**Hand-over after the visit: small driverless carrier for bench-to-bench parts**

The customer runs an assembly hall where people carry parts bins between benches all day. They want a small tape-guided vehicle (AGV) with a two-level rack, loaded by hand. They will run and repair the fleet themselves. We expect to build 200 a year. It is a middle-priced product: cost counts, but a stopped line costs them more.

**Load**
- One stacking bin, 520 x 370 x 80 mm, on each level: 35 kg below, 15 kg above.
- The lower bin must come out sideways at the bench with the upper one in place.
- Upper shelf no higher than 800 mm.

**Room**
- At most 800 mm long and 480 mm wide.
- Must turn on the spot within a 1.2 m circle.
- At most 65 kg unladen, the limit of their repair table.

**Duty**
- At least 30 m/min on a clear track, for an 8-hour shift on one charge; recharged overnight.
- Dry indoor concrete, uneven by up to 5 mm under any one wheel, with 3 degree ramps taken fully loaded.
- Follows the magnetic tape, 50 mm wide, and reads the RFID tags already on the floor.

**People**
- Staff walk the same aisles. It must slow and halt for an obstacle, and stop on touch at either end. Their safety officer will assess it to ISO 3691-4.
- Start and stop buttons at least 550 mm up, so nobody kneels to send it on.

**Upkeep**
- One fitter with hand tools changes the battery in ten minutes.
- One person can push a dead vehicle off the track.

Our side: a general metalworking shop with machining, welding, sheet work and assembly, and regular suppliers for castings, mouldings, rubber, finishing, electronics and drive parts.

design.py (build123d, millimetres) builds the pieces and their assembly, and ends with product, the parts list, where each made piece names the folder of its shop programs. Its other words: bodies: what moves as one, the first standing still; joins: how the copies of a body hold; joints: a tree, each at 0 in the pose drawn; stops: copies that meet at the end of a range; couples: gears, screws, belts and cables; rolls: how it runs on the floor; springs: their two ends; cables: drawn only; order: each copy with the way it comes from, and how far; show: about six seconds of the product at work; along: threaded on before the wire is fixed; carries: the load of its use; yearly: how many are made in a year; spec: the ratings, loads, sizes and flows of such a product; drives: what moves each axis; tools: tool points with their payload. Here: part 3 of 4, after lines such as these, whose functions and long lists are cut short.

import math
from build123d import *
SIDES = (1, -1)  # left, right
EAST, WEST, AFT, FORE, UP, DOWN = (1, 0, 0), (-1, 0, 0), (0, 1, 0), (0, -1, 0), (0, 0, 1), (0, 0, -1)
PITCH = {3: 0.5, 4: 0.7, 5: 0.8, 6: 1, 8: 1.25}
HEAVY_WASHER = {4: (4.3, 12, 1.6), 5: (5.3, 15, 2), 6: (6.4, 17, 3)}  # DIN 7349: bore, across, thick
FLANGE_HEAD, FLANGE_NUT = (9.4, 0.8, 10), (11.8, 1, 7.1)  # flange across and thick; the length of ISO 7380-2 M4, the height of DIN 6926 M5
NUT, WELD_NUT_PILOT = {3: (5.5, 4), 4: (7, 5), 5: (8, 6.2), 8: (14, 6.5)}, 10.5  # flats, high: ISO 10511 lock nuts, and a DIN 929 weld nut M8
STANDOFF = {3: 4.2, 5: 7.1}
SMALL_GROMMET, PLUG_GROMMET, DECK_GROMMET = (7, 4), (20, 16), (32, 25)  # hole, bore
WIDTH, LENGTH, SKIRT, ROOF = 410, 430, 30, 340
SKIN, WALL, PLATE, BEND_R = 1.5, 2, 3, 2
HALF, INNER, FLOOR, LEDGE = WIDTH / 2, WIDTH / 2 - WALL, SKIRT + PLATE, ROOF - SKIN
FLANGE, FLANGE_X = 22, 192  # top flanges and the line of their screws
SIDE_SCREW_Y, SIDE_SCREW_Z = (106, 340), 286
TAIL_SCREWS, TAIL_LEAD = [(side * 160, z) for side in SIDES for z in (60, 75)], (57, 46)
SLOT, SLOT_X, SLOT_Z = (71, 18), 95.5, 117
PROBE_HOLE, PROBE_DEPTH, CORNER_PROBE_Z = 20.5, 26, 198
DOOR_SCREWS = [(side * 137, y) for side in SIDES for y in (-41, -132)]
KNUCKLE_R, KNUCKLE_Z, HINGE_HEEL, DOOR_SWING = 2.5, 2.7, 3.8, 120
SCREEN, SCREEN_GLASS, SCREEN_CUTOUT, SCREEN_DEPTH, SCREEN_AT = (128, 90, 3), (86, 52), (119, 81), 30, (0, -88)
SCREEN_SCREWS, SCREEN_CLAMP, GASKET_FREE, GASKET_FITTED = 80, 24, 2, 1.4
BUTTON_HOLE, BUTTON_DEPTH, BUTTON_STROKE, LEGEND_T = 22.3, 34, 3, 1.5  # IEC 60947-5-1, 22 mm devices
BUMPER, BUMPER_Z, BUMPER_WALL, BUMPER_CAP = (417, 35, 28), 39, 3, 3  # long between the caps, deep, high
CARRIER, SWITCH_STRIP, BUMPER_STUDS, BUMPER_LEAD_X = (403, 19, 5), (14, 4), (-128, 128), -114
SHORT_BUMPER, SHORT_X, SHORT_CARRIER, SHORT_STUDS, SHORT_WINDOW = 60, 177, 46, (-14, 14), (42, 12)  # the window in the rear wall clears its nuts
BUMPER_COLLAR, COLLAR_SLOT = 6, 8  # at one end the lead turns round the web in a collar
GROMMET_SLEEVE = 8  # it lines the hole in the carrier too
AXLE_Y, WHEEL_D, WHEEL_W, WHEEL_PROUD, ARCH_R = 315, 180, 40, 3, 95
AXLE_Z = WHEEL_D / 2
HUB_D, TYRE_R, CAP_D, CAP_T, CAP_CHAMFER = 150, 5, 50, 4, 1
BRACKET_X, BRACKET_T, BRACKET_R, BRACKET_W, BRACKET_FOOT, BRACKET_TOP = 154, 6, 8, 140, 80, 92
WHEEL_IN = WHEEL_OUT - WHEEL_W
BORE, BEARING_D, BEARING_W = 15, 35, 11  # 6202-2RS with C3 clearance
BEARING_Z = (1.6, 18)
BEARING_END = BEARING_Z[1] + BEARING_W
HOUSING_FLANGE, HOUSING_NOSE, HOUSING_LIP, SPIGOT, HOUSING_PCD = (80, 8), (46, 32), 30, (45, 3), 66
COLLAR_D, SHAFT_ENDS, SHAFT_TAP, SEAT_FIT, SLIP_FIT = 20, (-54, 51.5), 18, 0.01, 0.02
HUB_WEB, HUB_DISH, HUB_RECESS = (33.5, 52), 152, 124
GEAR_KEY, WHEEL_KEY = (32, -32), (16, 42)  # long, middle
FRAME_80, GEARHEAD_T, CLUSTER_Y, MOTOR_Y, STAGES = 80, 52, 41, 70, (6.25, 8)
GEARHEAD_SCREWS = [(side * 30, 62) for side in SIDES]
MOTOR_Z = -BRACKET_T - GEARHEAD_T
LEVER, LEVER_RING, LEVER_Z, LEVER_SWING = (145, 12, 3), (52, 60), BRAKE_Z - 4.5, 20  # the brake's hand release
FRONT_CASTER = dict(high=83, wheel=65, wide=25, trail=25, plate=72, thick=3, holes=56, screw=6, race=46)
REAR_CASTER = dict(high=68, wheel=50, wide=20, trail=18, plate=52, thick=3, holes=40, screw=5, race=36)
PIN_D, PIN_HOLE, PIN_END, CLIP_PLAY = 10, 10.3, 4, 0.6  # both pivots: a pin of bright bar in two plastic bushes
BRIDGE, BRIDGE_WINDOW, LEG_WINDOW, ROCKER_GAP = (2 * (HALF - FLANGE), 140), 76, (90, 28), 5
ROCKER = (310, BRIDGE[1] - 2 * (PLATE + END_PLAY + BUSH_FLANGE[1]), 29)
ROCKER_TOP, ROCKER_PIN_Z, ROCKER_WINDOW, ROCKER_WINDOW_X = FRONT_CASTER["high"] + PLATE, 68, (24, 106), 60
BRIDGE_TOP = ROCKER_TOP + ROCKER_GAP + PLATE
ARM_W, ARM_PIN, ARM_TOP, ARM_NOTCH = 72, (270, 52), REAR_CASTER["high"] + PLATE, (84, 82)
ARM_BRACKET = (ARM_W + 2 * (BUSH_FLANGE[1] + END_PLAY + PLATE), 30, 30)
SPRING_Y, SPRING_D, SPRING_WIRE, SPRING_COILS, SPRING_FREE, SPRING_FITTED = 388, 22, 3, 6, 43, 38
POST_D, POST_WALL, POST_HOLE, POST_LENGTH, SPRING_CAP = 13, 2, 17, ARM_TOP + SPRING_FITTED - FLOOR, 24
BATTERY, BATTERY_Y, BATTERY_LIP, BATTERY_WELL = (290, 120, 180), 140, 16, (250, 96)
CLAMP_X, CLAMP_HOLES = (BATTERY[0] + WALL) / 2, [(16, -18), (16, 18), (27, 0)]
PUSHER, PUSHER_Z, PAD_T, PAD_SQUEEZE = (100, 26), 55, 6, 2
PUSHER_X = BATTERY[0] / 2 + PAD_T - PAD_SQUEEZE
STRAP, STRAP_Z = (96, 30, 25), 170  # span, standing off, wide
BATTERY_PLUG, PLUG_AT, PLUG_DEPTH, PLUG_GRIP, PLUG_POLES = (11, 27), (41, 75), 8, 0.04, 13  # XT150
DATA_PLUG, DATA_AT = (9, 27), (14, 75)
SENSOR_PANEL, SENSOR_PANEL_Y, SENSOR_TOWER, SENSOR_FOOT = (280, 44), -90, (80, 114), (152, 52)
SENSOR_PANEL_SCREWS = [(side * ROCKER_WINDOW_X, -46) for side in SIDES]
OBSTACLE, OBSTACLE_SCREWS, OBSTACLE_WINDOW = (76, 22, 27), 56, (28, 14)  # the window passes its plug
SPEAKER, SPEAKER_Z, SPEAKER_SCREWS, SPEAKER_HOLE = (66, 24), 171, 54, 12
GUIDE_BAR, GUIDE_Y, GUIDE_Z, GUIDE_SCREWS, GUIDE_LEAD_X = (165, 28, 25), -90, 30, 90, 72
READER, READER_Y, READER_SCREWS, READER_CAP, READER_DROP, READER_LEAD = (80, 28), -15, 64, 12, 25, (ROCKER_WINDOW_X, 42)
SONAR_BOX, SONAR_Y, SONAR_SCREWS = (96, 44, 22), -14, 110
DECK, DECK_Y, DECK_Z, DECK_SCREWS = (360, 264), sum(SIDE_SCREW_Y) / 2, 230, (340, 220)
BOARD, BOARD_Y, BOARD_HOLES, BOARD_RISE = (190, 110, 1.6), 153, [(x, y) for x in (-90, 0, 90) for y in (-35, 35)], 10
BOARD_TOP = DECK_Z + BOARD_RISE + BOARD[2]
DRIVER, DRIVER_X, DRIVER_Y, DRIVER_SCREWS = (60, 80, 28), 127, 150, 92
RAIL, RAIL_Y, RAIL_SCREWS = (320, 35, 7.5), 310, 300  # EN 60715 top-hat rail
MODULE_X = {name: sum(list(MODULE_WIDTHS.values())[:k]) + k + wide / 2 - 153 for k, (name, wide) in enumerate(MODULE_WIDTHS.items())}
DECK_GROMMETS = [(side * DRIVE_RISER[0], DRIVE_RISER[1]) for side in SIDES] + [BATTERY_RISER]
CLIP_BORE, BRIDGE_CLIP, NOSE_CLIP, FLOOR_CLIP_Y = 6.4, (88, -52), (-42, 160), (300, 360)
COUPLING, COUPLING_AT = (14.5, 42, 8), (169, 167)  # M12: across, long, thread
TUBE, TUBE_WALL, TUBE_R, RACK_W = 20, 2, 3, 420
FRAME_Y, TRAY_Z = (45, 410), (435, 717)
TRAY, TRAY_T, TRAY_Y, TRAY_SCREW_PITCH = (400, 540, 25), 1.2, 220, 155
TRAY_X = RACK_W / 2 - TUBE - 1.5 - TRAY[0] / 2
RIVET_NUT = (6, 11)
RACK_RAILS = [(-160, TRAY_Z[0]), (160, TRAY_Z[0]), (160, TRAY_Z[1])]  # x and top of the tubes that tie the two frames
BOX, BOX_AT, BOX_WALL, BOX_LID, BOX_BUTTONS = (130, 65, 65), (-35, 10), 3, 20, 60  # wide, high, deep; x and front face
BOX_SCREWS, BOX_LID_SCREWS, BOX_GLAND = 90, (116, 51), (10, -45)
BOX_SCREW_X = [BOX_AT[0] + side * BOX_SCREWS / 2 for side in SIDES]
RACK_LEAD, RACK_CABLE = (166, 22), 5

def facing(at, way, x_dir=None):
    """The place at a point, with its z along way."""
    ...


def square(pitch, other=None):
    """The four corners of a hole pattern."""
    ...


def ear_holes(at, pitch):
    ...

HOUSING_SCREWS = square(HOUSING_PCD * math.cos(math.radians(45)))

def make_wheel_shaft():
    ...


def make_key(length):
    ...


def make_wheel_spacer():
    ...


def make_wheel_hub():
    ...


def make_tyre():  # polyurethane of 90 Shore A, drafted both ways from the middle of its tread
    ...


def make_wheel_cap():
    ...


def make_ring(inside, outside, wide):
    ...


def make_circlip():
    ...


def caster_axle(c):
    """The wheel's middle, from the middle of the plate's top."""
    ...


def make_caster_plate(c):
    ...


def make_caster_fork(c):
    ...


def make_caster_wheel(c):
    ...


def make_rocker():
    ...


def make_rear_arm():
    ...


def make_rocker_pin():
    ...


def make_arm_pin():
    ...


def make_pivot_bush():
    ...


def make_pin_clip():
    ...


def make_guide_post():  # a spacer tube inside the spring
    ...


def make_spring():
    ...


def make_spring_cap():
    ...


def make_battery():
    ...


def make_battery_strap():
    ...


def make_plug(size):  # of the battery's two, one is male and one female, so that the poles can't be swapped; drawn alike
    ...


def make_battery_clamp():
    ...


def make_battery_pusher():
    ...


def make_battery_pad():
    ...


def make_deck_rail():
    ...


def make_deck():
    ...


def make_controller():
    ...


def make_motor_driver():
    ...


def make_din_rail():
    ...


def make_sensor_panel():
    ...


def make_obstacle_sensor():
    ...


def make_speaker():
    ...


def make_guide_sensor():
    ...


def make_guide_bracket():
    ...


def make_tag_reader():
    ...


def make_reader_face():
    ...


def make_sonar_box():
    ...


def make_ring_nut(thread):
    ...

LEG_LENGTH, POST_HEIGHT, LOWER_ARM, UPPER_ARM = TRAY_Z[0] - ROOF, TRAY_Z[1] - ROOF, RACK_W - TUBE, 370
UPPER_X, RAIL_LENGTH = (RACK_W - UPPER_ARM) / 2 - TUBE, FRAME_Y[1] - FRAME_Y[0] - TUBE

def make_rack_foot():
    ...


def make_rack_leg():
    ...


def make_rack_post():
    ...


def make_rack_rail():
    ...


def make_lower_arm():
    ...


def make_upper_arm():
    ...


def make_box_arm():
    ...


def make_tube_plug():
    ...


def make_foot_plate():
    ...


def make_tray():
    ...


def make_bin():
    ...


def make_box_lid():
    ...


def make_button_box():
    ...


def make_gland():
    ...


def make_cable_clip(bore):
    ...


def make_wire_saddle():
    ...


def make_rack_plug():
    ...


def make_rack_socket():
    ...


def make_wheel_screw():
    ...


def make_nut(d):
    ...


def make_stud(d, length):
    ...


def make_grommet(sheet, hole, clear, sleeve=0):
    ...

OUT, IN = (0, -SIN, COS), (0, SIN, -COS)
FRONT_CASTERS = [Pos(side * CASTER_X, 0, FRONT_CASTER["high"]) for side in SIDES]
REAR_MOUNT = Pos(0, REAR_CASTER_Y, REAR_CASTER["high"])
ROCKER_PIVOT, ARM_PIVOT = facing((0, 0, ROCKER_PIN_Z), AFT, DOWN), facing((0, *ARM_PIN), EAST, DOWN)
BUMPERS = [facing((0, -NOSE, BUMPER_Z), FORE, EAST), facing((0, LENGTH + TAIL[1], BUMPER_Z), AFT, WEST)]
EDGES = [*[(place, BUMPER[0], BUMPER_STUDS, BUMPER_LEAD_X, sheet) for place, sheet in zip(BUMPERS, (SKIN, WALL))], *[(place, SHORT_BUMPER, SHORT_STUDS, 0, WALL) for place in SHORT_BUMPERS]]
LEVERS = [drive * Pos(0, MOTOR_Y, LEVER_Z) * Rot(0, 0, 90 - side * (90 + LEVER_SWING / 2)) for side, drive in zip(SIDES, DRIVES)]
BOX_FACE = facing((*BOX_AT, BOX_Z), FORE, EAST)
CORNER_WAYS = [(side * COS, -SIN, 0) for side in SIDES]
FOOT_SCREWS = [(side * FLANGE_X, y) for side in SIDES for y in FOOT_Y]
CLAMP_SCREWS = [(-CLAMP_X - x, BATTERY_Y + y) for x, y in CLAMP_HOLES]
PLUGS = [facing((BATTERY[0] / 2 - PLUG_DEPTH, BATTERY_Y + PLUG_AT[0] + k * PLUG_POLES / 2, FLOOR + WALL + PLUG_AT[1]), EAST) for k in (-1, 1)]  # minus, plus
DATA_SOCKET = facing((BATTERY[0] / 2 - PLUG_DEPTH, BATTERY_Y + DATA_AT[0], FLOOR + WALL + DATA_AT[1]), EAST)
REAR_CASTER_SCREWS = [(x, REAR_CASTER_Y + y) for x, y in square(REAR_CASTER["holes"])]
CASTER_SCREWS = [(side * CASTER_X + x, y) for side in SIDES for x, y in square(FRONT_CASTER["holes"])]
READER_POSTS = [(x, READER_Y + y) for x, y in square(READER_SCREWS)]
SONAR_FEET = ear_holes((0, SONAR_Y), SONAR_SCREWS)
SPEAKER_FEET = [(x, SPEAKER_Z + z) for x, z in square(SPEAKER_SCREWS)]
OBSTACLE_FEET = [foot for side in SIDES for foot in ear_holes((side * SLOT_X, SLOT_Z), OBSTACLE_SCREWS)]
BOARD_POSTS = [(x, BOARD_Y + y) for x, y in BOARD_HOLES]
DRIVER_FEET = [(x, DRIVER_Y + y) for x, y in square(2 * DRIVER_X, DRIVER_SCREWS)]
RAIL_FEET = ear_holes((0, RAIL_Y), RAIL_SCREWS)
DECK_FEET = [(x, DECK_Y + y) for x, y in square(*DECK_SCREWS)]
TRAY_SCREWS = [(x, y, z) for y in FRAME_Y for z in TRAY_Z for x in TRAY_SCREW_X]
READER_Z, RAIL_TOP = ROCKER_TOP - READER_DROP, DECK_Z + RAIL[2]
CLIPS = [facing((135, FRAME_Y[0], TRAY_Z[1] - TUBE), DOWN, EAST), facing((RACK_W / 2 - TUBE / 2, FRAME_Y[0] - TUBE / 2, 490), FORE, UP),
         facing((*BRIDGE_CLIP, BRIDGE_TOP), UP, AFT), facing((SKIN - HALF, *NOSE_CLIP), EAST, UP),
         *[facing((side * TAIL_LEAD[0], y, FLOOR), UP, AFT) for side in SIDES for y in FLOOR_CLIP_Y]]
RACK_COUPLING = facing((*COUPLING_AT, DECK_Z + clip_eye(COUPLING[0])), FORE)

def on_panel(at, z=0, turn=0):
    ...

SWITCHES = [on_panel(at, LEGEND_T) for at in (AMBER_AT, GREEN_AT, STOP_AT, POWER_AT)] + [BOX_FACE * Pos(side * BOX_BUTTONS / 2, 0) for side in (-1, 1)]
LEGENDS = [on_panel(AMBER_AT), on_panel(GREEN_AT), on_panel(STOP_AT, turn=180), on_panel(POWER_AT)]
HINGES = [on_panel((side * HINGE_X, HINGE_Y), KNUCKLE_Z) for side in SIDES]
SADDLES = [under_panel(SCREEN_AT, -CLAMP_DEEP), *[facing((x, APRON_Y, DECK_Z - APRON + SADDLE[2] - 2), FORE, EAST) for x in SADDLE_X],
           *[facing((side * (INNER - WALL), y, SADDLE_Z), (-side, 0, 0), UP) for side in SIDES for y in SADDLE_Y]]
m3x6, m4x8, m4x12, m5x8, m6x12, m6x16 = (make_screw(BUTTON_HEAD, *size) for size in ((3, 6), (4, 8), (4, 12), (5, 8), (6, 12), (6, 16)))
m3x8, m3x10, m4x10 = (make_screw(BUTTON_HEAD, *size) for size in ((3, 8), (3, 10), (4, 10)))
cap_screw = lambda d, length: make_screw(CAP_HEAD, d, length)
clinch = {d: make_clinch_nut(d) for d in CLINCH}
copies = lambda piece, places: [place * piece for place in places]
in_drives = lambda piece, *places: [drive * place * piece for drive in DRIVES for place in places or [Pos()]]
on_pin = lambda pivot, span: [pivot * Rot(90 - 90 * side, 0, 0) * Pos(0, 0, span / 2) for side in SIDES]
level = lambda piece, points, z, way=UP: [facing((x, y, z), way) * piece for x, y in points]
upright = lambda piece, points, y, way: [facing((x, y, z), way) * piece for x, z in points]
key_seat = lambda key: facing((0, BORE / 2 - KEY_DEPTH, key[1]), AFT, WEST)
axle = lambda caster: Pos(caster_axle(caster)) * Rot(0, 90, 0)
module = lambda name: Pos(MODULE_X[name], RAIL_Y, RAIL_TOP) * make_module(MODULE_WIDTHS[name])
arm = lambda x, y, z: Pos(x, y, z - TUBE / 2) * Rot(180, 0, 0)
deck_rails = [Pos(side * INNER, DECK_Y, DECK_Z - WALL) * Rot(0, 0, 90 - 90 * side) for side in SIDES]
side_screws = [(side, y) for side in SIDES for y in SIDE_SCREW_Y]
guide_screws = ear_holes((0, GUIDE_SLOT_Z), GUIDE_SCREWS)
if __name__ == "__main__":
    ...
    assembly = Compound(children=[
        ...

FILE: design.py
        *in_drives(cap_screw(6, 25), *[Pos(*at, HOUSING_FLANGE[1]) for at in HOUSING_SCREWS]),  # Housing screw
        *in_drives(make_ring(21.6, BEARING_D, BEARING_W), *[Pos(0, 0, z) for z in BEARING_Z]),  # Bearing outer
        *in_drives(make_ring(BORE, 21.4, BEARING_W), *[Pos(0, 0, z) for z in BEARING_Z]),  # Bearing inner
        *in_drives(make_circlip(), Pos(0, 0, BEARING_Z[0])),  # Circlip
        *in_drives(make_wheel_shaft()),  # Wheel shaft
        *in_drives(make_key(GEAR_KEY[0]), key_seat(GEAR_KEY)),  # Gear key
        *in_drives(make_key(WHEEL_KEY[0]), key_seat(WHEEL_KEY)),  # Wheel key
        *in_drives(make_wheel_spacer(), Pos(0, 0, BEARING_END)),  # Wheel spacer
        *in_drives(make_wheel_hub(), Rot(0, 0, 90)),  # Wheel hub
        *in_drives(make_tyre(), Pos(0, 0, WHEEL_IN + WHEEL_W / 2) * Rot(0, 0, 90)),  # Tyre
        *in_drives(make_wheel_cap(), Pos(0, 0, HUB_WEB[1])),  # Wheel cap
        *in_drives(make_wheel_screw(), Pos(0, 0, HUB_WEB[1] + CAP_T)),  # Wheel screw

        *copies(make_caster_plate(FRONT_CASTER), FRONT_CASTERS),  # Front caster plate
        *copies(make_caster_fork(FRONT_CASTER), FRONT_CASTERS),  # Front caster fork
        *copies(make_caster_wheel(FRONT_CASTER), [place * axle(FRONT_CASTER) for place in FRONT_CASTERS]),  # Front caster wheel
        *level(clinch[6], CASTER_SCREWS, ROCKER_TOP),  # Caster nut
        *level(m6x12, CASTER_SCREWS, FRONT_CASTER["high"] - FRONT_CASTER["thick"], DOWN),  # Caster screw
        Pos(0, 0, ROCKER_TOP) * make_rocker(),  # Rocker-1
        ROCKER_PIVOT * make_rocker_pin(),  # Rocker pin-1
        REAR_MOUNT * make_caster_plate(REAR_CASTER),  # Rear caster plate-1
        REAR_MOUNT * make_caster_fork(REAR_CASTER),  # Rear caster fork-1
        REAR_MOUNT * axle(REAR_CASTER) * make_caster_wheel(REAR_CASTER),  # Rear caster wheel-1
        *level(clinch[5], REAR_CASTER_SCREWS, ARM_TOP),  # Rear caster nut
        *level(m5x8, REAR_CASTER_SCREWS, REAR_CASTER["high"] - REAR_CASTER["thick"], DOWN),  # Rear caster screw
        Pos(0, 0, 0) * make_rear_arm(),  # Rear arm-1
        ARM_PIVOT * make_arm_pin(),  # Arm pin-1
        *copies(make_pivot_bush(), on_pin(ROCKER_PIVOT, ROCKER[1]) + on_pin(ARM_PIVOT, ARM_W)),  # Pivot bush
        *copies(make_pin_clip(), on_pin(ROCKER_PIVOT, BRIDGE[1] + 2 * CLIP_PLAY) + on_pin(ARM_PIVOT, ARM_BRACKET[0] + 2 * CLIP_PLAY)),  # Pin clip
        Pos(0, SPRING_Y, FLOOR) * make_guide_post(),  # Guide post-1
        Pos(0, SPRING_Y, ARM_TOP) * make_spring(),  # Spring-1
        Pos(0, SPRING_Y, FLOOR + POST_LENGTH) * make_spring_cap(),  # Spring cap-1
        Pos(0, SPRING_Y, FLOOR + POST_LENGTH + PLATE) * cap_screw(8, 90),  # Spring screw-1

        Pos(0, BATTERY_Y, FLOOR + WALL) * make_battery(),  # Battery-1
        Pos(BATTERY[0] / 2, BATTERY_Y, STRAP_Z) * make_battery_strap(),  # Battery strap-1
        *copies(make_plug(BATTERY_PLUG), PLUGS),  # Battery plug
        DATA_SOCKET * make_plug(DATA_PLUG),  # Data plug-1
        Pos(-CLAMP_X, BATTERY_Y, FLOOR) * Rot(0, 0, 180) * make_battery_clamp(),  # Battery clamp-1
        Pos(PUSHER_X, BATTERY_Y, PUSHER_Z) * make_battery_pusher(),  # Battery pusher-1
        facing((PUSHER_X, BATTERY_Y, PUSHER_Z), WEST, AFT) * make_battery_pad(),  # Battery pad-1
        *level(clinch[5], CLAMP_SCREWS, SKIRT, DOWN),  # Clamp nut
        *level(m5x8, CLAMP_SCREWS, FLOOR + WALL),  # Clamp screw

        *copies(make_deck_rail(), deck_rails),  # Deck rail
        *copies(clinch[4], [facing((side * (INNER - WALL), y, SIDE_SCREW_Z), (-side, 0, 0)) for side, y in side_screws]),  # Side nut
        *copies(m4x8, [facing((side * HALF, y, SIDE_SCREW_Z), (side, 0, 0)) for side, y in side_screws]),  # Side screw
        Pos(0, DECK_Y, DECK_Z) * make_deck(),  # Deck-1
        *level(clinch[4], DECK_FEET, DECK_Z - 2 * WALL, DOWN),  # Deck nut
        *level(m4x8, DECK_FEET, DECK_Z),  # Deck screw
        *level(make_grommet(WALL, *DECK_GROMMET), DECK_GROMMETS, DECK_Z),  # Deck grommet
        *level(make_ring(3, STANDOFF[3], BOARD_RISE + WALL), BOARD_POSTS, DECK_Z - WALL),  # Board standoff
        Pos(0, BOARD_Y, DECK_Z + BOARD_RISE) * make_controller(),  # Controller-1
        *level(m3x6, BOARD_POSTS, BOARD_TOP),  # Board screw
        *copies(make_motor_driver(), [Pos(side * DRIVER_X, DRIVER_Y, DECK_Z) for side in SIDES]),  # Motor driver
        *level(clinch[4], DRIVER_FEET + RAIL_FEET, DECK_Z - WALL, DOWN),  # Device nut

        *level(m4x8, DRIVER_FEET, DECK_Z + PLATE),  # Driver screw
        Pos(0, RAIL_Y, DECK_Z) * make_din_rail(),  # DIN rail-1
        *level(m4x8, RAIL_FEET, DECK_Z + 1),  # Rail screw
        module("Charge relay-1"),  # Charge relay-1
        module("Charge fuse-1"),  # Charge fuse-1
        module("Contactor-1"),  # Contactor-1
        module("Contactor-2"),  # Contactor-2
        module("Minus block-1"),  # Minus block-1
        module("Plus block-1"),  # Plus block-1
        module("Main fuse-1"),  # Main fuse-1
        module("Logic fuse-1"),  # Logic fuse-1
        module("Converter-1"),  # Converter-1
        module("Safety relay-1"),  # Safety relay-1
        *copies(make_wire_saddle(), SADDLES),  # Wire saddle
        facing((COUPLING_AT[0], COUPLING_AT[1] + COUPLING[1] / 2, DECK_Z), UP, AFT) * make_cable_clip(COUPLING[0]),  # Coupling clip-1
        RACK_COUPLING * make_rack_socket(),  # Rack socket-1
        RACK_COUPLING * make_rack_plug(),  # Rack plug-1

        Pos(0, SENSOR_PANEL_Y, BRIDGE_TOP) * make_sensor_panel(),  # Sensor panel-1
        *level(clinch[4], SENSOR_PANEL_SCREWS + SONAR_FEET, BRIDGE_TOP - PLATE, DOWN),  # Bridge nut
        *level(m4x8, SENSOR_PANEL_SCREWS + SONAR_FEET, BRIDGE_TOP + WALL),  # Bridge screw
        *copies(make_obstacle_sensor(), [facing((side * SLOT_X, SENSOR_PANEL_Y, SLOT_Z), FORE, EAST) for side in SIDES]),  # Obstacle sensor
        facing((0, SENSOR_PANEL_Y, SPEAKER_Z), FORE, EAST) * make_speaker(),  # Speaker-1
        *upright(m4x10, OBSTACLE_FEET + SPEAKER_FEET, SENSOR_PANEL_Y + WALL, AFT),  # Sensor screw
        Pos(0, SONAR_Y, BRIDGE_TOP) * make_sonar_box(),  # Sonar box-1
        Pos(0, GUIDE_Y, GUIDE_Z + GUIDE_BAR[2]) * make_guide_sensor(),  # Guide sensor-1
        Pos(0, -BRIDGE[1] / 2, GUIDE_Z + GUIDE_BAR[2]) * make_guide_bracket(),  # Guide bracket-1
        *level(m4x8, ear_holes((0, GUIDE_Y), GUIDE_SCREWS), GUIDE_Z + GUIDE_BAR[2] + WALL),  # Guide screw
        *upright(make_stud(4, 12), guide_screws, PLATE - BRIDGE[1] / 2, FORE),  # Bracket stud
        *upright(make_nut(4), guide_screws, -WALL - BRIDGE[1] / 2, FORE),  # Bracket nut
        Pos(0, READER_Y, READER_Z) * make_tag_reader(),  # Tag reader-1
        Pos(0, READER_Y, READER_Z - READER[1]) * make_reader_face(),  # Reader face-1
        *level(make_ring(5, STANDOFF[5], READER_DROP), READER_POSTS, ROCKER_TOP, DOWN),  # Reader standoff
        *level(cap_screw(5, 35), READER_POSTS, READER_Z - READER[1], DOWN),  # Reader screw
        Pos(*READER_LEAD, BRIDGE_TOP) * make_grommet(PLATE, *PLUG_GROMMET),  # Bridge grommet-1
        Pos(*RACK_LEAD, ROOF) * make_grommet(SKIN, PLUG_GROMMET[0], RACK_CABLE),  # Cover grommet-1
        BUMPERS[0] * facing((BUMPER_LEAD_X, 0, -SKIN), DOWN) * make_grommet(SKIN, *SMALL_GROMMET, GROMMET_SLEEVE),  # Bumper grommet-1
        *copies(make_grommet(WALL, *SMALL_GROMMET, GROMMET_SLEEVE), [*[place * facing((x, 0, -WALL), DOWN) for place, _, _, x, _ in EDGES[1:]],
                                                                     facing((TAIL_LEAD[0], LENGTH, TAIL_LEAD[1]), AFT)]),  # Tail grommet

        *copies(make_rack_foot(), [Pos(0, y, ROOF + TUBE / 2) for y in FRAME_Y]),  # Rack foot
        *copies(make_rack_leg(), [Pos((TUBE - RACK_W) / 2, y, ROOF + LEG_LENGTH / 2) * Rot(0, 90, 0) for y in FRAME_Y]),  # Rack leg
        *copies(make_rack_post(), [Pos((RACK_W - TUBE) / 2, y, ROOF + POST_HEIGHT / 2) * Rot(0, -90, 0) for y in FRAME_Y]),  # Rack post
        *copies(make_lower_arm(), [arm(-TUBE / 2, y, TRAY_Z[0]) for y in FRAME_Y]),  # Lower arm
        arm(UPPER_X, FRAME_Y[0], TRAY_Z[1]) * make_box_arm(),  # Box arm-1
        arm(UPPER_X, FRAME_Y[1], TRAY_Z[1]) * make_upper_arm(),  # Upper arm-1
        *copies(make_rack_rail(), [Pos(x, sum(FRAME_Y) / 2, z - TUBE / 2) * Rot(0, 0, 90) for x, z in RACK_RAILS]),  # Rack rail
        *copies(make_tube_plug(), [facing((UPPER_X - UPPER_ARM / 2, y, TRAY_Z[1] - TUBE / 2), WEST, UP) for y in FRAME_Y]),  # Tube plug
        *copies(make_tube_plug(), [Pos((RACK_W - TUBE) / 2, y, TRAY_Z[1]) for y in FRAME_Y]),  # Post plug
        *copies(make_foot_plate(), [Pos(side * FLANGE_X, y + way * TUBE / 2, ROOF) * Rot(0, 0, 90 - 90 * way) for y, way in zip(FRAME_Y, SIDES) for side in SIDES]),  # Foot plate
        *level(clinch[6], FOOT_SCREWS, LEDGE - WALL, DOWN),  # Rack nut
        *level(make_ring(*HEAVY_WASHER[6]), FOOT_SCREWS, ROOF + PLATE),  # Rack washer
        *level(m6x16, FOOT_SCREWS, ROOF + PLATE + HEAVY_WASHER[6][2]),  # Rack screw
        *copies(make_tray(), [Pos(TRAY_X, TRAY_Y, z) for z in TRAY_Z]),  # Tray
        *copies(make_ring(4, *RIVET_NUT), [facing(at, DOWN) for at in TRAY_SCREWS]),  # Rivet nut
        *copies(m4x12, [Pos(x, y, z + TRAY_T) for x, y, z in TRAY_SCREWS]),  # Tray screw
        Pos(TRAY_X, TRAY_Y, TRAY_Z[1] + TRAY_T) * make_bin(),  # Bin-1
        BOX_FACE * make_button_box(),  # Button box-1
        BOX_FACE * make_box_lid(),  # Box lid-1
        *copies(cap_screw(3, 12), [BOX_FACE * Pos(*at, 6 - BOX_LID) for at in square(*BOX_LID_SCREWS)]),  # Lid screw
        *level(cap_screw(4, 10), [(x, FRAME_Y[0]) for x in BOX_SCREW_X], TRAY_Z[1] - TUBE + TUBE_WALL),  # Box screw
        BOX_FACE * facing((BOX[0] / 2, *BOX_GLAND), EAST) * make_gland(),  # Gland-1
        BOX_FACE * facing((BOX[0] / 2 - BOX_WALL, *BOX_GLAND), EAST) * make_ring_nut(12),  # Gland nut-1
        *copies(make_cable_clip(CLIP_BORE), CLIPS),  # Cable clip
    ])


# ---------------------------------------------------------------- product

DARK, WHITE, STAINLESS, ZINC, BLACK = "#3c403d paint", "#e9ecec paint", "stainless steel 304", "zinc steel", "black plastic"
S235, DC01, GALVANISED, C45 = "mild steel S235", "steel DC01", "galvanised steel DX51D", "steel C45"
GEARMOTOR = "brushless gear motor 24 V 100 W 3000 rpm with flat spur gearbox 50:1, 0.3 Nm spring brake with latching hand release and release switch, and 500-line encoder"


def made(material, finish, *names, **more):
    return {name: {"folder": name.lower().replace(" ", "_"), "material": material, "finish": finish, **more} for name in names}


def stock(kind, *names, **more):
    return {name: {"bought": kind, **more} for name in names}


def unit(kind, material, finish, grams, threads=(), **more):
    return {"bought": kind, "material": material, "finish": finish, "grams": grams, **({"threads": list(threads)} if threads else {}), **more}


def thread(d, start, end, male=False, pitch=None):
    return {"male": male, "d": d, "pitch": pitch or PITCH[d], "from": list(start), "to": list(end)}


def tapped(d, points, start, end):
    return [thread(d, (*at, start), (*at, end)) for at in points]


def every(name, *numbers):
    """Copies by their numbers, or with one number the first so many."""
    return [f"{name}-{n}" for n in (numbers if len(numbers) > 1 else range(1, numbers[0] + 1))]


def joined(how, names, *to):
    """Each copy with its share of the others: the first ones with the first, and so on."""
    return [[name, to[k * len(to) // len(names)], how] for k, name in enumerate(names)]


def put(names, way=None, travel=30):
    return {"put": [names] if isinstance(names, str) else names, **({"from": way, "travel": travel} if way else {})}


def group(name, *steps):
    return {"group": name, "steps": list(steps)}


SWITCH_THREAD = [thread(22, (0, 0, 0), (0, 0, -20), True, 1)]
START, STOP = "22 mm push button, green, 1 NO 24 V 3 A", "22 mm emergency stop button, 40 mm head, 2 NC 24 V 3 A"
AMBER, POWER = "22 mm push button, amber, 1 NO 24 V 3 A", "22 mm rotary power switch 24 V 10 A"
FRONT, REAR = "swivel plate caster 65 x 25, polyurethane, 60 kg", "swivel plate caster 50 x 20, polyurethane, 40 kg"
HMI, RFID = "colour touchscreen 24 V 3 W, RS-232", "RFID floor tag reader 24 V 2 W, RS-232"
PACK = "LiFePO4 battery pack 25.6 V 40 Ah with pull strap, two XT150 sockets, thermistor, and BMS protection that reports its charge on RS-485"
RIBBON = "ribbon safety switch 24 V, closing at 15 N, with 8k2 end resistor"
TORQUE_HINGE = "torque hinge 25 x 22, stainless, 0.35 Nm, with a stop at 120 degrees"

PIECES = {
    **made(S235, DARK, "Base plate", "Caster bridge", "Arm bracket"),
    **made(STAINLESS, DARK, "Bumper bar"),
    **made(DC01, DARK, "Left wall", "Right wall", "Portal", "Rear wall", "Wheel guard", "Battery tray", "Front cover", "Top cover", "Rear cover", "Rear hatch", "Side hatch",
           "Battery pusher", "Tail"),
    **made(DC01, WHITE, "Nose wall", "Nose slope", "Nose lug", "Nose tab", "Door", "Door tab", "Door ledge"),
    **made(GALVANISED, ZINC, "Screen clamp", "Battery clamp"),
    **made(S235, ZINC, "Drive bracket", "Bumper carrier", "Corner carrier", "Spring cap", "Rocker", "Rear arm"),
    **made(C45, "blackened steel", "Bearing housing", "Wheel spacer"),
    **made(C45, "steel", "Wheel shaft", threads=tapped(6, [(0, 0)], SHAFT_ENDS[1], SHAFT_ENDS[1] - SHAFT_TAP)),
    **made("stainless steel 303", STAINLESS, "Rocker pin", "Arm pin"),
    **made("aluminium 6061-T6", "#352726 paint", "Wheel hub"),
    **made("aluminium 6061-T6", "aluminium", "Wheel cap"),
    **made("aluminium 5052-H32", "aluminium", "Guide bracket", "Deck", "Deck rail", "Sensor panel"),
    **made("spring steel", "blackened steel", "Spring"),
    **made("TPU", "#6b2f2b plastic", "Tyre"),
    **made("rubber EPDM", "black rubber", "Bumper", "Corner bumper", "Bumper collar", "Bumper cap"),
    **made("foam", "black rubber", "Battery pad"),
    **made(STAINLESS, STAINLESS, "Rack foot", "Rack leg", "Rack post", "Rack rail", "Lower arm", "Upper arm", "Box arm", "Foot plate", "Tray", "Guide post"),
    **made("FR4", BLACK, "Controller"),

    # Screws in the drives, wheels, casters, springing and rack feet get medium threadlocker; it is not listed among the joins
    **stock("ISO7380 M4x8", "Cover screw", "Hatch screw", "Side hatch screw", "Side screw", finish="blackened steel"),
    **stock("ISO7380 M4x8", "Deck screw", "Driver screw", "Rail screw", "Bridge screw", "Guide screw"),
    **stock("ISO7380 M4x10", "Screen screw", "Sensor screw"),
    **stock("ISO7380 M3x6", "Board screw"),
    **stock("ISO7380 M3x6", "Door screw", finish=ZINC),
    **stock("ISO7380 M3x8", "Hinge screw", finish=ZINC),
    **stock("ISO7380 M3x10", "Ear screw", finish="blackened steel"),
    **stock("ISO7380 M4x12", "Tray screw", finish=STAINLESS),
    **stock("ISO7380 M5x8", "Rear caster screw", "Clamp screw", "Tail screw"),
    **stock("ISO7380 M6x12", "Caster screw", finish=ZINC),
    **stock("ISO7380 M6x16", "Rack screw", finish=ZINC),
    **stock("ISO7380 M6x16", "Gearhead screw"),
    **stock("ISO4762 M3x12", "Lid screw", finish=ZINC),
    **stock("ISO4762 M4x10", "Box screw"),
    **stock("ISO4762 M5x35", "Reader screw"),
    **stock("ISO10642 M6x20", "Wheel screw", finish="blackened steel"),
    **stock("ISO4762 M6x25", "Housing screw"),
    **stock("ISO4762 M8x16", "Drive bolt"),
    **stock("ISO4762 M8x90", "Spring screw"),
    **stock("ISO10511 M3", "Ear nut", "Hinge nut"),
    **stock("ISO10511 M4", "Bracket nut"),
    **stock("ISO7040 M5", "Bumper nut"),
    **stock("CLINCH M3", "Door nut", "Slope nut"),
    **stock("CLINCH M4", "Cover nut", "Hatch nut", "Side hatch nut", "Nose nut", "Side nut", "Deck nut", "Device nut", "Bridge nut"),
    **stock("CLINCH M5", "Clamp nut", "Tail nut", "Rear caster nut"),
    **stock("CLINCH M6", "Caster nut", "Rack nut"),
    **stock("STANDOFF M3x12", "Board standoff"),
    **stock("STANDOFF M5x25", "Reader standoff"),
    **stock("STUD M4x12", "Bracket stud"),
    **stock("STUD M5x16", "Lug stud"),
    **stock("STUD M5x18", "Bumper stud"),
    **stock("DIN6799 8", "Pin clip"),
    **stock("BEARING 6202", "Bearing outer", "Bearing inner"),
    **stock("GLAND M12", "Gland", finish="light grey plastic"),
    "Weld nut": unit("weld nut DIN 929 M8", S235, DARK, 6, tapped(8, [(0, 0)], 0, NUT[8][1])),
    "Rivet nut": unit("flush blind rivet nut M4, stainless", STAINLESS, STAINLESS, 1.4, tapped(4, [(0, 0)], 0, RIVET_NUT[1])),
    "Gland nut": unit("ring nut M12 x 1.5", "PA6", "light grey plastic", 1, [thread(12, (0, 0, 0), (0, 0, -4), pitch=1.5)]),
    "Bumper spacer": unit("steel spacer 5.3 x 9 x 2.5", S235, ZINC, 0.8),
    "Circlip": unit("circlip DIN 472 35 x 1.5", "spring steel", "blackened steel", 3, flexible=True),
    "Gear key": unit("parallel key DIN 6885 A 5 x 5 x 32", C45, "steel", 6),
    "Wheel key": unit("parallel key DIN 6885 A 5 x 5 x 16", C45, "steel", 3),
    "Pivot bush": unit("self-lubricating flanged plain bush 10 x 12 x 5", "acetal (POM)", "light grey plastic", 0.5),
    "Rack washer": unit("heavy washer DIN 7349 M6, captive on its screw", S235, ZINC, 4.6),
    "Nose washer": unit("heavy washer DIN 7349 M4, captive on its screw", S235, ZINC, 1.2),
    "Lug washer": unit("heavy washer DIN 7349 M5", S235, ZINC, 2.4),
    "Nose screw": unit("flanged button head screw ISO 7380-2 M4 x 10", C45, "blackened steel", 1.7, [thread(4, (0, 0, 0), (0, 0, -FLANGE_HEAD[2]), True)]),
    "Lug nut": unit("flanged lock nut DIN 6926 M5", C45, ZINC, 2, tapped(5, [(0, 0)], 0, FLANGE_NUT[2])),
    "Hinge": unit(TORQUE_HINGE, STAINLESS, STAINLESS, 4.5),
    "Hinge leaf": unit(TORQUE_HINGE, STAINLESS, STAINLESS, 4.5),
    "Tube plug": unit("ribbed end plug for 20 x 20 tube", "LDPE", BLACK, 2),
    "Post plug": unit("ribbed end plug for 20 x 20 tube", "LDPE", BLACK, 2),
    "Cable clip": unit("self-adhesive cable clip 6 mm", "PA6", BLACK, 1),
    "Coupling clip": unit("self-adhesive clip for an M12 coupling", "PA6", BLACK, 2),
    "Wire saddle": unit("self-adhesive latching wire saddle 40 x 12", "PA6", BLACK, 4),
    "Deck grommet": unit("open rubber grommet for a 32 hole in 2 mm sheet", "rubber", "black rubber", 3),
    "Bumper grommet": unit("split rubber sleeve grommet for a 7 hole in 1.5 mm sheet", "rubber", "black rubber", 0.4),
    "Tail grommet": unit("split rubber sleeve grommet for a 7 hole in 2 mm sheet", "rubber", "black rubber", 0.4),
    "Bridge grommet": unit("open rubber grommet for a 20 hole in 3 mm sheet", "rubber", "black rubber", 1),
    "Cover grommet": unit("split rubber strain-relief grommet that grips a 5 mm cable, for a 20 hole in 1.5 mm sheet", "rubber", "black rubber", 2),

    "Gearhead": unit(GEARMOTOR, "aluminium A380", "aluminium", 800, tapped(6, HOUSING_SCREWS + GEARHEAD_SCREWS, -BRACKET_T, -BRACKET_T - 14)),
    "Gearhead output": unit(GEARMOTOR, C45, "steel", 450),
    "Gearhead cluster": unit(GEARMOTOR, C45, "steel", 130),
    "Motor rotor": unit(GEARMOTOR, C45, "steel", 300),
    "Motor stator": unit(GEARMOTOR, "aluminium A380", "black paint", 750),
    "Brake": unit(GEARMOTOR, S235, ZINC, 330),
    "Brake lever": unit(GEARMOTOR, S235, "red paint", 50),
    "Encoder": unit(GEARMOTOR, "PC", BLACK, 30),
    "Front caster plate": unit(FRONT, S235, ZINC, 170),
    "Front caster fork": unit(FRONT, S235, ZINC, 150),
    "Front caster wheel": unit(FRONT, "PA6", "#6b2f2b plastic", 95),
    "Rear caster plate": unit(REAR, S235, ZINC, 90),
    "Rear caster fork": unit(REAR, S235, ZINC, 85),
    "Rear caster wheel": unit(REAR, "PA6", "#6b2f2b plastic", 45),

    "Battery": unit(PACK, "ABS", "#2a4f8f plastic", 10000),
    "Battery strap": unit(PACK, "PP", BLACK, 10),
    "Battery plug": unit("XT150 single-pole plug with a 6 mm bullet contact, 60 A", "PA6", BLACK, 6),
    "Data plug": unit("keyed M8 push-in plug, three poles", "PA6", BLACK, 4),
    "Rack plug": unit("M12 cable plug, eight poles, A-coded", "PA6", BLACK, 15, [thread(12, (0, 0, 0), (0, 0, -COUPLING[2]), True, 1)]),
    "Rack socket": unit("M12 cable socket, eight poles, A-coded", "PA6", BLACK, 15, [thread(12, (0, 0, 0), (0, 0, -COUPLING[2] - 2), pitch=1)]),
    "Left seam plug": unit("keyed latching plug, 26 ways at 4.2 pitch, 9 A a contact", "PA6", "white plastic", 14),
    "Left seam socket": unit("keyed snap-in panel socket, 26 ways at 4.2 pitch, 9 A a contact", "PA6", "white plastic", 16),
    "Right seam plug": unit("keyed latching plug, 14 ways at 4.2 pitch, 9 A a contact", "PA6", "white plastic", 8),
    "Right seam socket": unit("keyed snap-in panel socket, 14 ways at 4.2 pitch, 9 A a contact", "PA6", "white plastic", 10),
    "Motor driver": unit("brushless motor driver 24 V 10 A with inrush limiter, enable and speed-limit inputs, RS-485 with time-out", "aluminium 6063-T6", "black paint", 220),
    "DIN rail": unit("top-hat rail EN 60715 35 x 7.5, 320 long", GALVANISED, ZINC, 110),
    "Safety relay": unit("configurable safety relay 24 V 3 W: two stop and two zone channels with cross-fault test, four 8k2 edges, a lock loop, run, mute and reset inputs, "
                         "contactor feedback, two NO outputs 6 A and a monitored speed output, rail clip", "PA6", "yellow plastic", 220),
    "Contactor": unit("DC contactor 25 A with mirror contact, coil 24 V 3 W, rail clip", "PA6", "light grey plastic", 230),
    "Converter": unit("DC/DC converter, 18 to 36 V in, 24 V 2.5 A out, rail clip", "PA6", BLACK, 210),
    "Charge relay": unit("relay 16 A with one NO and one NC contact, coil 20 to 32 V 0.5 W, rail clip", "PA6", "light grey plastic", 60),
    "Charge fuse": unit("fuse holder with 12 A fuse, rail clip", "PA6", "white plastic", 60),
    "Plus block": unit("distribution terminal block 41 A, red, rail clip", "PA6", "red plastic", 70),
    "Minus block": unit("distribution terminal block 41 A, blue, rail clip", "PA6", "blue plastic", 70),
    "Main fuse": unit("fuse holder with 20 A fuse, rail clip", "PA6", "white plastic", 60),
    "Logic fuse": unit("fuse holder with 3 A fuse, rail clip", "PA6", "white plastic", 60),
    "Guide sensor": unit("magnetic guide sensor 24 V 1 W, 165 long, RS-485", "aluminium 6063-T6", "black paint", 180, tapped(4, ear_holes((0, 0), GUIDE_SCREWS), 0, -8)),
    "Tag reader": unit(RFID, "PBT-GF30", "yellow plastic", 200),
    "Reader face": unit(RFID, "PBT-GF30", BLACK, 60),
    "Obstacle sensor": unit("infrared obstacle sensor 24 V 1 W, 3 m, with a slow-zone output and two stop-zone contacts", "PC", "#10151a plastic", 70, tapped(4, ear_holes((0, 0), OBSTACLE_SCREWS), 0, 10)),
    "Speaker": unit("voice alarm speaker 24 V 3 W", "ABS", BLACK, 110, tapped(4, square(SPEAKER_SCREWS), 0, 10)),
    "Sonar box": unit("ultrasonic controller for six probes 24 V 1 W, RS-485", "ABS", BLACK, 80),
    "Probe": unit("ultrasonic probe 40 kHz, M20", "ABS", "#10151a plastic", 14, [thread(20, (0, 0, 0), (0, 0, -PROBE_DEPTH), True, 1)]),
    "Probe nut": unit("ring nut M20 x 1", "PA6", BLACK, 1, [thread(20, (0, 0, 0), (0, 0, -4), pitch=1)]),
    "Bumper switch": unit(f"{RIBBON}, {BUMPER[0] - BUMPER_COLLAR} long", "PVC", "yellow plastic", 43),
    "Corner switch": unit(f"{RIBBON}, {SHORT_BUMPER - BUMPER_COLLAR} long", "PVC", "yellow plastic", 8),
    "Touchscreen": unit(HMI, "ABS", "#2b2f33 plastic", 230, tapped(4, ear_holes((0, 0), SCREEN_SCREWS), -SCREEN_DEPTH, 10 - SCREEN_DEPTH)),
    "Screen glass": unit(HMI, "PC", "#6f93c0 plastic", 15),
    "Screen gasket": unit(HMI, "foam", "black rubber", 1),
    "Battery meter": unit("battery meter 24 V 0.2 W, RS-485, hexagon bezel", "ABS", "#173631 plastic", 30),
    "Charge socket": unit("charge socket 30 V 15 A, two poles and a pilot, with dust cap", "PA6", BLACK, 25),
    "Amber button": unit(AMBER, "PA6", BLACK, 25, SWITCH_THREAD),
    "Amber cap": unit(AMBER, "PC", "#c0682c plastic", 3),
    "Start button": unit(START, "PA6", "light grey plastic", 25, SWITCH_THREAD),
    "Start cap": unit(START, "PC", "#22b070 plastic", 3),
    "Stop button": unit(STOP, "PA6", BLACK, 30, SWITCH_THREAD),
    "Stop mushroom": unit(STOP, "PC", "#c4232b plastic", 12),
    "Power switch": unit(POWER, "zinc", "chrome", 40, SWITCH_THREAD),
    "Power knob": unit(POWER, "PA6", BLACK, 4),
    "Switch nut": unit("ring nut M22 x 1", "PA6", BLACK, 1, [thread(22, (0, 0, 0), (0, 0, -4), pitch=1)]),
    "Legend plate": unit("legend holder for 22 mm buttons", "ABS", BLACK, 2),
    "Legend insert": unit("legend holder for 22 mm buttons", "ABS", "white plastic", 0.3),
    "Reset button": unit("7 mm push button 1 NO 24 V 0.5 A", "PA6", BLACK, 3, [thread(7, (0, 0, 0), (0, 0, -8), True, 0.75)]),
    "Reset nut": unit("ring nut M7 x 0.75", "brass C360", "chrome", 2, [thread(7, (0, 0, 0), (0, 0, -4), pitch=0.75)]),
    "Button box": unit("two-hole control station, base 130 x 65, ordered with two M4 inserts in its top and an M12 entry", "ABS", "#d3d5c3 plastic", 90,
                       tapped(3, square(*BOX_LID_SCREWS), -BOX_LID, -BOX_LID - 9)
                       + [thread(4, *[(x - BOX_AT[0], BOX[1] / 2 - deep, BOX_AT[1] - FRAME_Y[0]) for deep in (0, 9)]) for x in BOX_SCREW_X]),
    "Box lid": unit("two-hole control station, lid 130 x 65, ordered with a 7.2 hole for the reset button", "ABS", "#d3d5c3 plastic", 50),
    "Bin": unit("stacking parts bin 520 x 370 x 80", "PP", "#0b47d1 plastic", 800),
}

BODIES, JOINTS, COUPLES, DRIVE_LIST, JOINS, DRIVE_STEPS, WHEEL_STEPS = {"frame": ["Base plate-1"]}, [], [], [], [], [], []


def joint(name, kind, on, at, axis, parts, **more):
    BODIES[name] = list(parts)
    JOINTS.append({"name": name, "type": kind, "on": on, "moves": name, "at": list(at), "axis": axis, **more})


def hinge(name, on, at, axis, *parts, **more):
    joint(name, "hinge", on, at, axis, parts, **more)


def swing(run, rise, to):
    """The angle that takes a point, run along from a pivot and rise above it, to another height."""
    return math.degrees(math.asin(to / math.hypot(run, rise)) - math.atan2(rise, run))


def caster(name, on, place, sizes, kind, n):
    hinge(f"{name} swivel", on, place.position, UP, f"{kind} caster fork-{n}")
    hinge(f"{name} caster", f"{name} swivel", place.position + Vector(caster_axle(sizes)), EAST, f"{kind} caster wheel-{n}")


ROCKER_SWING = round(swing(ROCKER[0] / 2, ROCKER_TOP - ROCKER_PIN_Z, ROCKER_TOP + ROCKER_GAP - ROCKER_PIN_Z), 2)
ARM_SWING = round(-swing(LENGTH - ARM_PIN[0], ARM_NOTCH[1] - ARM_PIN[1], ARM_TOP - ARM_PIN[1]), 2)
hinge("rocker", "frame", ROCKER_PIVOT.position, AFT, "Rocker-1", "Tag reader-1", "Reader face-1", *every("Pivot bush", 2), *every("Front caster plate", 2),
      *every("Caster nut", 8), *every("Caster screw", 8), *every("Reader standoff", 4), *every("Reader screw", 4),
      range=(-ROCKER_SWING, ROCKER_SWING), holds_by="load")  # it follows the floor, until an end meets the bridge
hinge("rear arm", "frame", ARM_PIVOT.position, EAST, "Rear arm-1", "Rear caster plate-1", *every("Pivot bush", 3, 4), *every("Rear caster nut", 4), *every("Rear caster screw", 4),
      range=(0, ARM_SWING))
caster("rear", "rear arm", REAR_MOUNT, REAR_CASTER, "Rear", 1)

for n, (hand, side) in enumerate(zip(("left", "right"), SIDES), 1):
    own = lambda *names: [f"{name}-{n}" for name in names]
    share = lambda name, count: [f"{name}-{count * (n - 1) + k + 1}" for k in range(count)]
    outward, inward, x = (side, 0, 0), (-side, 0, 0), side * BRACKET_X
    inners, outers = share("Bearing inner", 2), share("Bearing outer", 2)
    hinge(f"{hand} wheel", "frame", (x, AXLE_Y, AXLE_Z), EAST, *inners,
          *own("Wheel shaft", "Gear key", "Wheel key", "Wheel spacer", "Wheel hub", "Tyre", "Wheel cap", "Wheel screw", "Gearhead output"))
    hinge(f"{hand} cluster", "frame", (x + side * MOTOR_Z, AXLE_Y, AXLE_Z + CLUSTER_Y), EAST, *own("Gearhead cluster"))
    hinge(f"{hand} rotor", "frame", (x + side * MOTOR_Z, AXLE_Y, AXLE_Z + MOTOR_Y), EAST, *own("Motor rotor"))
    hinge(f"{hand} brake lever", "frame", LEVERS[n - 1].position, EAST, *own("Brake lever"), range=(0, LEVER_SWING), holds_by=own("Brake", "Brake lever"))
    caster(hand, "rocker", FRONT_CASTERS[n - 1], FRONT_CASTER, "Front", n)
    COUPLES += [{"follows": f"{hand} cluster", "drive": f"{hand} wheel", "ratio": -STAGES[1], "between": own("Gearhead cluster", "Gearhead output"), "unit": True},
                {"follows": f"{hand} rotor", "drive": f"{hand} cluster", "ratio": -STAGES[0], "between": own("Motor rotor", "Gearhead cluster"), "unit": True}]
    # 0.32 Nm through 50:1 at 80 % gives 12.7 Nm; the gearhead bears 17; 60 rpm is 34 m/min
    DRIVE_LIST.append({"joint": f"{hand} wheel", "by": own("Motor stator", "Motor rotor"), "rated": 12, "peak": 17, "speed": 360, "brake": True})
    JOINS += [*joined("press", inners, *own("Wheel shaft")), [*own("Tyre", "Wheel hub"), "overmould"]]
    DRIVE_STEPS += [
        group(f"{hand} drive", put(own("Drive bracket")),
              put(own("Gearhead", "Gearhead output", "Gearhead cluster", "Motor rotor", "Motor stator", "Brake", "Brake lever", "Encoder"), inward),
              put(share("Gearhead screw", 2), outward)),
        {"put": [f"@{hand} drive"], "path": [[0, 0, 30], [0, -65, 0], [0, 0, 300]]},
        put(share("Drive bolt", 4), UP, 330)]
    WHEEL_STEPS += [
        group(f"{hand} spindle", put(own("Wheel shaft")), put([inners[0], outers[0]], inward, 80), put([inners[1], outers[1]], outward, 50)),
        group(f"{hand} cartridge", put(own("Bearing housing")), put(f"@{hand} spindle", inward, 70), put(own("Circlip"), inward, 70), put(own("Gear key"), UP, 40)),
        put(f"@{hand} cartridge", outward, 120), put(share("Housing screw", 4), outward, 80),
        put(own("Wheel spacer"), outward), put(own("Wheel key"), UP, 10),
        group(f"{hand} wheel", put(own("Wheel hub")), {"put": own("Tyre"), "in_place": "poured"}),  # the melt is shot round the hub in the mould
        put(f"@{hand} wheel", outward, 60), put(own("Wheel cap"), outward), put(own("Wheel screw"), outward)]

SCREW_OUT = 360 * 6 / PITCH[3]
for n, at in enumerate(DOOR_SCREWS, 1):
    joint(f"door screw {n}", "screw", "frame", on_panel(at).position, OUT, [f"Door screw-{n}"], pitch=PITCH[3], range=(0, SCREW_OUT), comes_out=True)
hinge("door", "frame", HINGES[0].position, EAST, "Door-1", "Touchscreen-1", "Screen glass-1", "Screen gasket-1", "Screen clamp-1", "Wire saddle-1", "Battery meter-1",
      "Amber button-1", "Start button-1", "Stop button-1", *every("Hinge leaf", 2), *every("Hinge screw", 4), *every("Hinge nut", 4), *every("Screen screw", 2),
      *every("Ear screw", 2), *every("Ear nut", 2), *every("Switch nut", 3), *every("Legend plate", 3), *every("Legend insert", 3),
      range=(0, DOOR_SWING), holds_by=["Hinge-1", "Hinge leaf-1"], after={f"door screw {n}": SCREW_OUT for n in range(1, 5)})
for name, on, n, way, body, cap in (("amber", "door", 0, IN, "Amber button-1", "Amber cap-1"), ("start", "door", 1, IN, "Start button-1", "Start cap-1"),
                                    ("stop", "door", 2, IN, "Stop button-1", "Stop mushroom-1"),
                                    ("box start", "frame", 4, AFT, "Start button-2", "Start cap-2"), ("box stop", "frame", 5, AFT, "Stop button-2", "Stop mushroom-2")):
    joint(name, "slide", on, SWITCHES[n].position, way, [cap], range=(0, BUTTON_STROKE), holds_by=[body, cap])
hinge("power", "frame", SWITCHES[3].position, IN, "Power knob-1", range=(0, 90), holds_by=["Power switch-1", "Power knob-1"])

WALLS, RAILS = ["Left wall-1", "Right wall-1"], every("Deck rail", 2)
RUBBERS, CARRIERS, STRIPS = (every(long, 2) + every(short, 2) for long, short in (("Bumper", "Corner bumper"), ("Bumper carrier", "Corner carrier"), ("Bumper switch", "Corner switch")))
SEAM_FIXED, SEAM_PLUGS = (["Left seam socket-1", "Right seam socket-1"], ["Left seam plug-1", "Right seam plug-1"])
JOINS += [
    # chassis and nose: MIG stitch welds, ground where they show; weld nuts, door tabs and ledges by resistance
    *joined("weld", [*WALLS, "Portal-1", "Rear wall-1", "Caster bridge-1", "Battery tray-1", "Arm bracket-1", *every("Wheel guard", 2), *every("Weld nut", 9)], "Base plate-1"),
    ["Bumper bar-1", "Base plate-1", "weld"],  # with 309L filler
    ["Caster bridge-1", "Portal-1", "weld"], ["Battery pusher-1", "Side hatch-1", "weld"],
    *[[wall, end, "weld"] for wall in WALLS for end in ("Portal-1", "Rear wall-1")],
    *joined("weld", every("Wheel guard", 2), *WALLS),
    *joined("weld", ["Nose slope-1", *every("Nose lug", 2)], "Nose wall-1"),
    *joined("weld", every("Door tab", 4) + every("Door ledge", 2) + every("Nose tab", 2), "Nose slope-1"),
    # rack: TIG, polished
    *joined("weld", every("Rack leg", 2), *every("Rack foot", 2)), *joined("weld", every("Rack post", 2), *every("Rack foot", 2)),
    *joined("weld", every("Lower arm", 2), *every("Rack leg", 2)), *joined("weld", every("Lower arm", 2), *every("Rack post", 2)),
    *joined("weld", ["Box arm-1", "Upper arm-1"], *every("Rack post", 2)), *joined("weld", every("Foot plate", 4), *every("Rack foot", 2)),
    *[[f"Rack rail-{n}", arm, "weld"] for n, arms in enumerate([every("Lower arm", 2)] * 2 + [["Box arm-1", "Upper arm-1"]], 1) for arm in arms],
    *joined("crimp", every("Rivet nut", 12), "Lower arm-1", "Box arm-1", "Lower arm-2", "Upper arm-1"),
    *joined("press", [*every("Battery plug", 2), "Data plug-1"], "Battery-1"),
    *joined("press", every("Tube plug", 2), "Box arm-1", "Upper arm-1"), *joined("press", every("Post plug", 2), *every("Rack post", 2)),
    *joined("press", every("Cover nut", 4), *WALLS), *joined("press", every("Rack nut", 4), *WALLS),
    *joined("press", every("Hatch nut", 6) + every("Tail nut", 4), "Rear wall-1"), *joined("press", every("Side hatch nut", 4), "Left wall-1"),
    *joined("press", every("Clamp nut", 3), "Base plate-1"), *joined("press", every("Bridge nut", 4) + every("Bracket stud", 2) + every("Lug stud", 2), "Caster bridge-1"),
    *joined("press", every("Caster nut", 8) + every("Reader standoff", 4), "Rocker-1"), *joined("press", every("Rear caster nut", 4), "Rear arm-1"),
    *joined("press", every("Nose nut", 2), "Portal-1"), *joined("press", every("Door nut", 4), *every("Door tab", 4)), *joined("press", every("Slope nut", 4), "Nose slope-1"),
    *joined("press", every("Side nut", 4), *RAILS), *joined("press", every("Deck nut", 4), *RAILS),
    *joined("press", every("Device nut", 6) + every("Board standoff", 6), "Deck-1"),
    *joined("press", every("Bumper stud", 8), *CARRIERS), *joined("press", every("Pivot bush", 4), "Rocker-1", "Rear arm-1"),
    *joined("snap", every("Pin clip", 4), "Rocker pin-1", "Arm pin-1"),
    *joined("snap", every("Deck grommet", 3), "Deck-1"), ["Bridge grommet-1", "Caster bridge-1", "snap"], ["Cover grommet-1", "Front cover-1", "snap"],
    ["Bumper grommet-1", "Nose wall-1", "snap"], *joined("snap", every("Tail grommet", 4), *["Tail-1"] * 3, "Rear wall-1"),
    *joined("snap", SEAM_FIXED, "Portal-1"), *joined("snap", SEAM_PLUGS, *SEAM_FIXED),
    *joined("clamp", list(MODULE_X), "DIN rail-1"),
    ["Rack socket-1", "Coupling clip-1", "clamp"],
    *joined("glue", every("Bumper collar", 4), *RUBBERS), *joined("glue", every("Bumper cap", 1, 3, 5, 7), *RUBBERS),
    *joined("glue", every("Bumper cap", 2, 4, 6, 8), *every("Bumper collar", 4)), ["Battery pad-1", "Battery pusher-1", "glue"],
    *joined("glue", every("Cable clip", 8), "Box arm-1", "Rack post-1", "Caster bridge-1", "Nose wall-1", *["Base plate-1"] * 4), ["Coupling clip-1", "Deck-1", "glue"],
    *joined("glue", every("Wire saddle", 8), "Screen clamp-1", *["Deck-1"] * 3, *sorted(RAILS * 2)),
    ["Bin-1", "Tray-2", "rests"],
]


def rack_frame(n, top):
    return group(f"rack frame {n}", put(f"Rack foot-{n}"), put([f"Rack leg-{n}", f"Rack post-{n}"], UP), put(f"Lower arm-{n}", UP), put(top, WEST),
                 put(every("Foot plate", 2 * n - 1, 2 * n), (AFT, FORE)[n - 1]))


def switch_steps(body, cap, n, way, back):
    legend = [put([f"Legend plate-{n}", f"Legend insert-{n}"], way)] if n <= len(LEGENDS) else []
    return [*legend, put([body, cap], way, 50), put(f"Switch nut-{n}", back, 36)]

def bumper_steps(n):
    """A bumper built on the bench, and put on the nose or the tail; its lead's plug passes before the split grommet goes in."""
    pair = lambda name: every(name, 2 * n - 1, 2 * n)
    place, length, *_ = EDGES[n - 1]
    along, lead_end, way, back = ([round(v) for v in axis * side] for axis in (Plane(place).x_dir, Plane(place).z_dir) for side in SIDES)
    return (group(f"bumper {n}", put(CARRIERS[n - 1]), put(pair("Bumper stud"), way), put(RUBBERS[n - 1], along, length + 16), put(STRIPS[n - 1], lead_end, length + 16),
                  put(f"Bumper collar-{n}", lead_end), put(f"Bumper cap-{2 * n}", lead_end), put(f"Bumper cap-{2 * n - 1}", along), put(pair("Bumper spacer"), back)),
            [put(f"@bumper {n}", way), put(pair("Bumper nut"), back), put(["Bumper grommet-1", *every("Tail grommet", 3)][n - 1], back)])


(FRONT_BUMPER, FIT_FRONT_BUMPER), *REAR_BUMPERS = map(bumper_steps, range(1, len(EDGES) + 1))

ORDER = [
    group("base", put("Base plate-1"), put(every("Weld nut", 9), DOWN), put(every("Clamp nut", 3), DOWN)),
    put("@base"),
    put(["Battery tray-1", "Arm bracket-1", "Bumper bar-1"], UP),
    group("bridge", put("Caster bridge-1"), put(every("Bridge nut", 4) + every("Lug stud", 2), DOWN), put(every("Bracket stud", 2), AFT)),
    put("@bridge", UP, 80),
    put(every("Wheel guard", 2), UP),
    group("left wall", put("Left wall-1"), put(every("Cover nut", 2) + every("Rack nut", 2), DOWN), put(every("Side hatch nut", 4), WEST)),
    put("@left wall", EAST),
    group("right wall", put("Right wall-1"), put(every("Cover nut", 3, 4) + every("Rack nut", 3, 4), DOWN)), put("@right wall", WEST),
    group("portal", put("Portal-1"), put(every("Nose nut", 2), AFT)), put("@portal", FORE, 220),
    group("rear wall", put("Rear wall-1"), put(every("Hatch nut", 6) + every("Tail nut", 4), FORE)), put("@rear wall", AFT, 80),

    group("rear arm", put("Rear arm-1"), put(every("Rear caster nut", 4), UP), put("Pivot bush-3", EAST), put("Pivot bush-4", WEST),
          put(["Rear caster plate-1", "Rear caster fork-1", "Rear caster wheel-1"], DOWN, 80), put(every("Rear caster screw", 4), DOWN, 80)),
    put("@rear arm", AFT, 200), put("Arm pin-1", EAST, 100), put(every("Pin clip", 3, 4), UP),
    put("Guide post-1", UP, 90), put("Spring-1", UP, 50), put("Spring cap-1", UP), put("Spring screw-1", UP, 100),
    put("Tail grommet-4", AFT), put(every("Cable clip", 3, 5, 6, 7, 8), UP), put(SEAM_FIXED, FORE),
    *DRIVE_STEPS, *WHEEL_STEPS,
    group("rocker", put("Rocker-1"), put(every("Caster nut", 8) + every("Reader standoff", 4), UP), put("Pivot bush-1", AFT), put("Pivot bush-2", FORE),
          *[put([f"Front caster {part}-{n}" for part in ("plate", "fork", "wheel")], DOWN, 100) for n in (1, 2)], put(every("Caster screw", 8), DOWN, 100),
          put(["Tag reader-1", "Reader face-1"], DOWN, 60), put(every("Reader screw", 4), DOWN, 60)),
    put("Bridge grommet-1", UP), put("@rocker", DOWN, 100), put("Rocker pin-1", FORE, 200), put(every("Pin clip", 2), UP, 40),

    put("Guide bracket-1", FORE, 60), put(every("Bracket nut", 2), FORE), put("Guide sensor-1", DOWN, 40), put(every("Guide screw", 2), UP),
    put("Sonar box-1", FORE, 120), put(every("Bridge screw", 3, 4), UP, 270),
    group("sensors", put("Sensor panel-1"), put([*every("Obstacle sensor", 2), "Speaker-1"], FORE), put(every("Sensor screw", 8), AFT)),
    put("@sensors", UP, 270), put(every("Bridge screw", 2), UP, 270),

    FRONT_BUMPER,
    group("slope", put("Nose slope-1"), put(every("Door tab", 4) + every("Door ledge", 2) + every("Nose tab", 2), IN), put(every("Door nut", 4) + every("Slope nut", 4), IN)),
    group("nose", put("Nose wall-1"), put(every("Nose lug", 2), AFT), put("@slope", UP),
          put("Charge socket-1", OUT), put(every("Ear screw", 3, 4), OUT), put(every("Ear nut", 3, 4), IN, 10),
          *switch_steps("Power switch-1", "Power knob-1", 4, OUT, IN),
          put(every("Probe", 4), FORE), put(every("Probe nut", 4), AFT),
          *[step for n, way in zip((5, 6), CORNER_WAYS) for step in (put(f"Probe-{n}", way), put(f"Probe nut-{n}", [-v for v in way]))],
          *FIT_FRONT_BUMPER, put("Cable clip-4", EAST)),
    put(SEAM_PLUGS, FORE), put("@nose", FORE, 150),  # the nose, wired with its door on the bench, is plugged in as it stands in front on its loops
    put(every("Nose washer", 2), FORE, 80), put(every("Nose screw", 2), FORE, 80), put(every("Lug washer", 2), UP, 220), put(every("Lug nut", 2), UP, 220),
    group("door", put("Door-1"), *[put([f"Hinge-{n}", f"Hinge leaf-{n}"], OUT) for n in (1, 2)], put(every("Hinge screw", 4), OUT), put(every("Hinge nut", 4), IN),
          put(["Touchscreen-1", "Screen glass-1", "Screen gasket-1"], OUT, 40), put("Screen clamp-1", IN, 40), put(every("Screen screw", 2), IN), put("Wire saddle-1", IN),
          put("Battery meter-1", OUT), put(every("Ear screw", 2), OUT), put(every("Ear nut", 2), IN),
          *switch_steps("Amber button-1", "Amber cap-1", 1, OUT, IN), *switch_steps("Start button-1", "Start cap-1", 2, OUT, IN),
          *switch_steps("Stop button-1", "Stop mushroom-1", 3, OUT, IN)),
    put("@door", OUT, 60), put(every("Hinge screw", 5, 6, 7, 8), OUT), put(every("Door screw", 4), OUT),
    *[bench for bench, _ in REAR_BUMPERS], group("tail", put("Tail-1"), *[step for _, fit in REAR_BUMPERS for step in fit]), put("@tail", AFT, 100), put(every("Tail screw", 4), AFT, 130),

    put("Battery clamp-1", UP, 320), put(every("Clamp screw", 3), UP),
    *[step for n, side in enumerate(SIDES, 1) for step in (
        group(f"deck rail {n}", put(f"Deck rail-{n}"), put(every("Side nut", 2 * n - 1, 2 * n) + every("Wire saddle", 2 * n + 3, 2 * n + 4), (-side, 0, 0)),
              put(every("Deck nut", 2 * n - 1, 2 * n), DOWN)),
        {"put": [f"@deck rail {n}"], "path": [[-30 * side, 0, 0], [0, 0, 130]]}, put(every("Side screw", 2 * n - 1, 2 * n), (side, 0, 0)))],
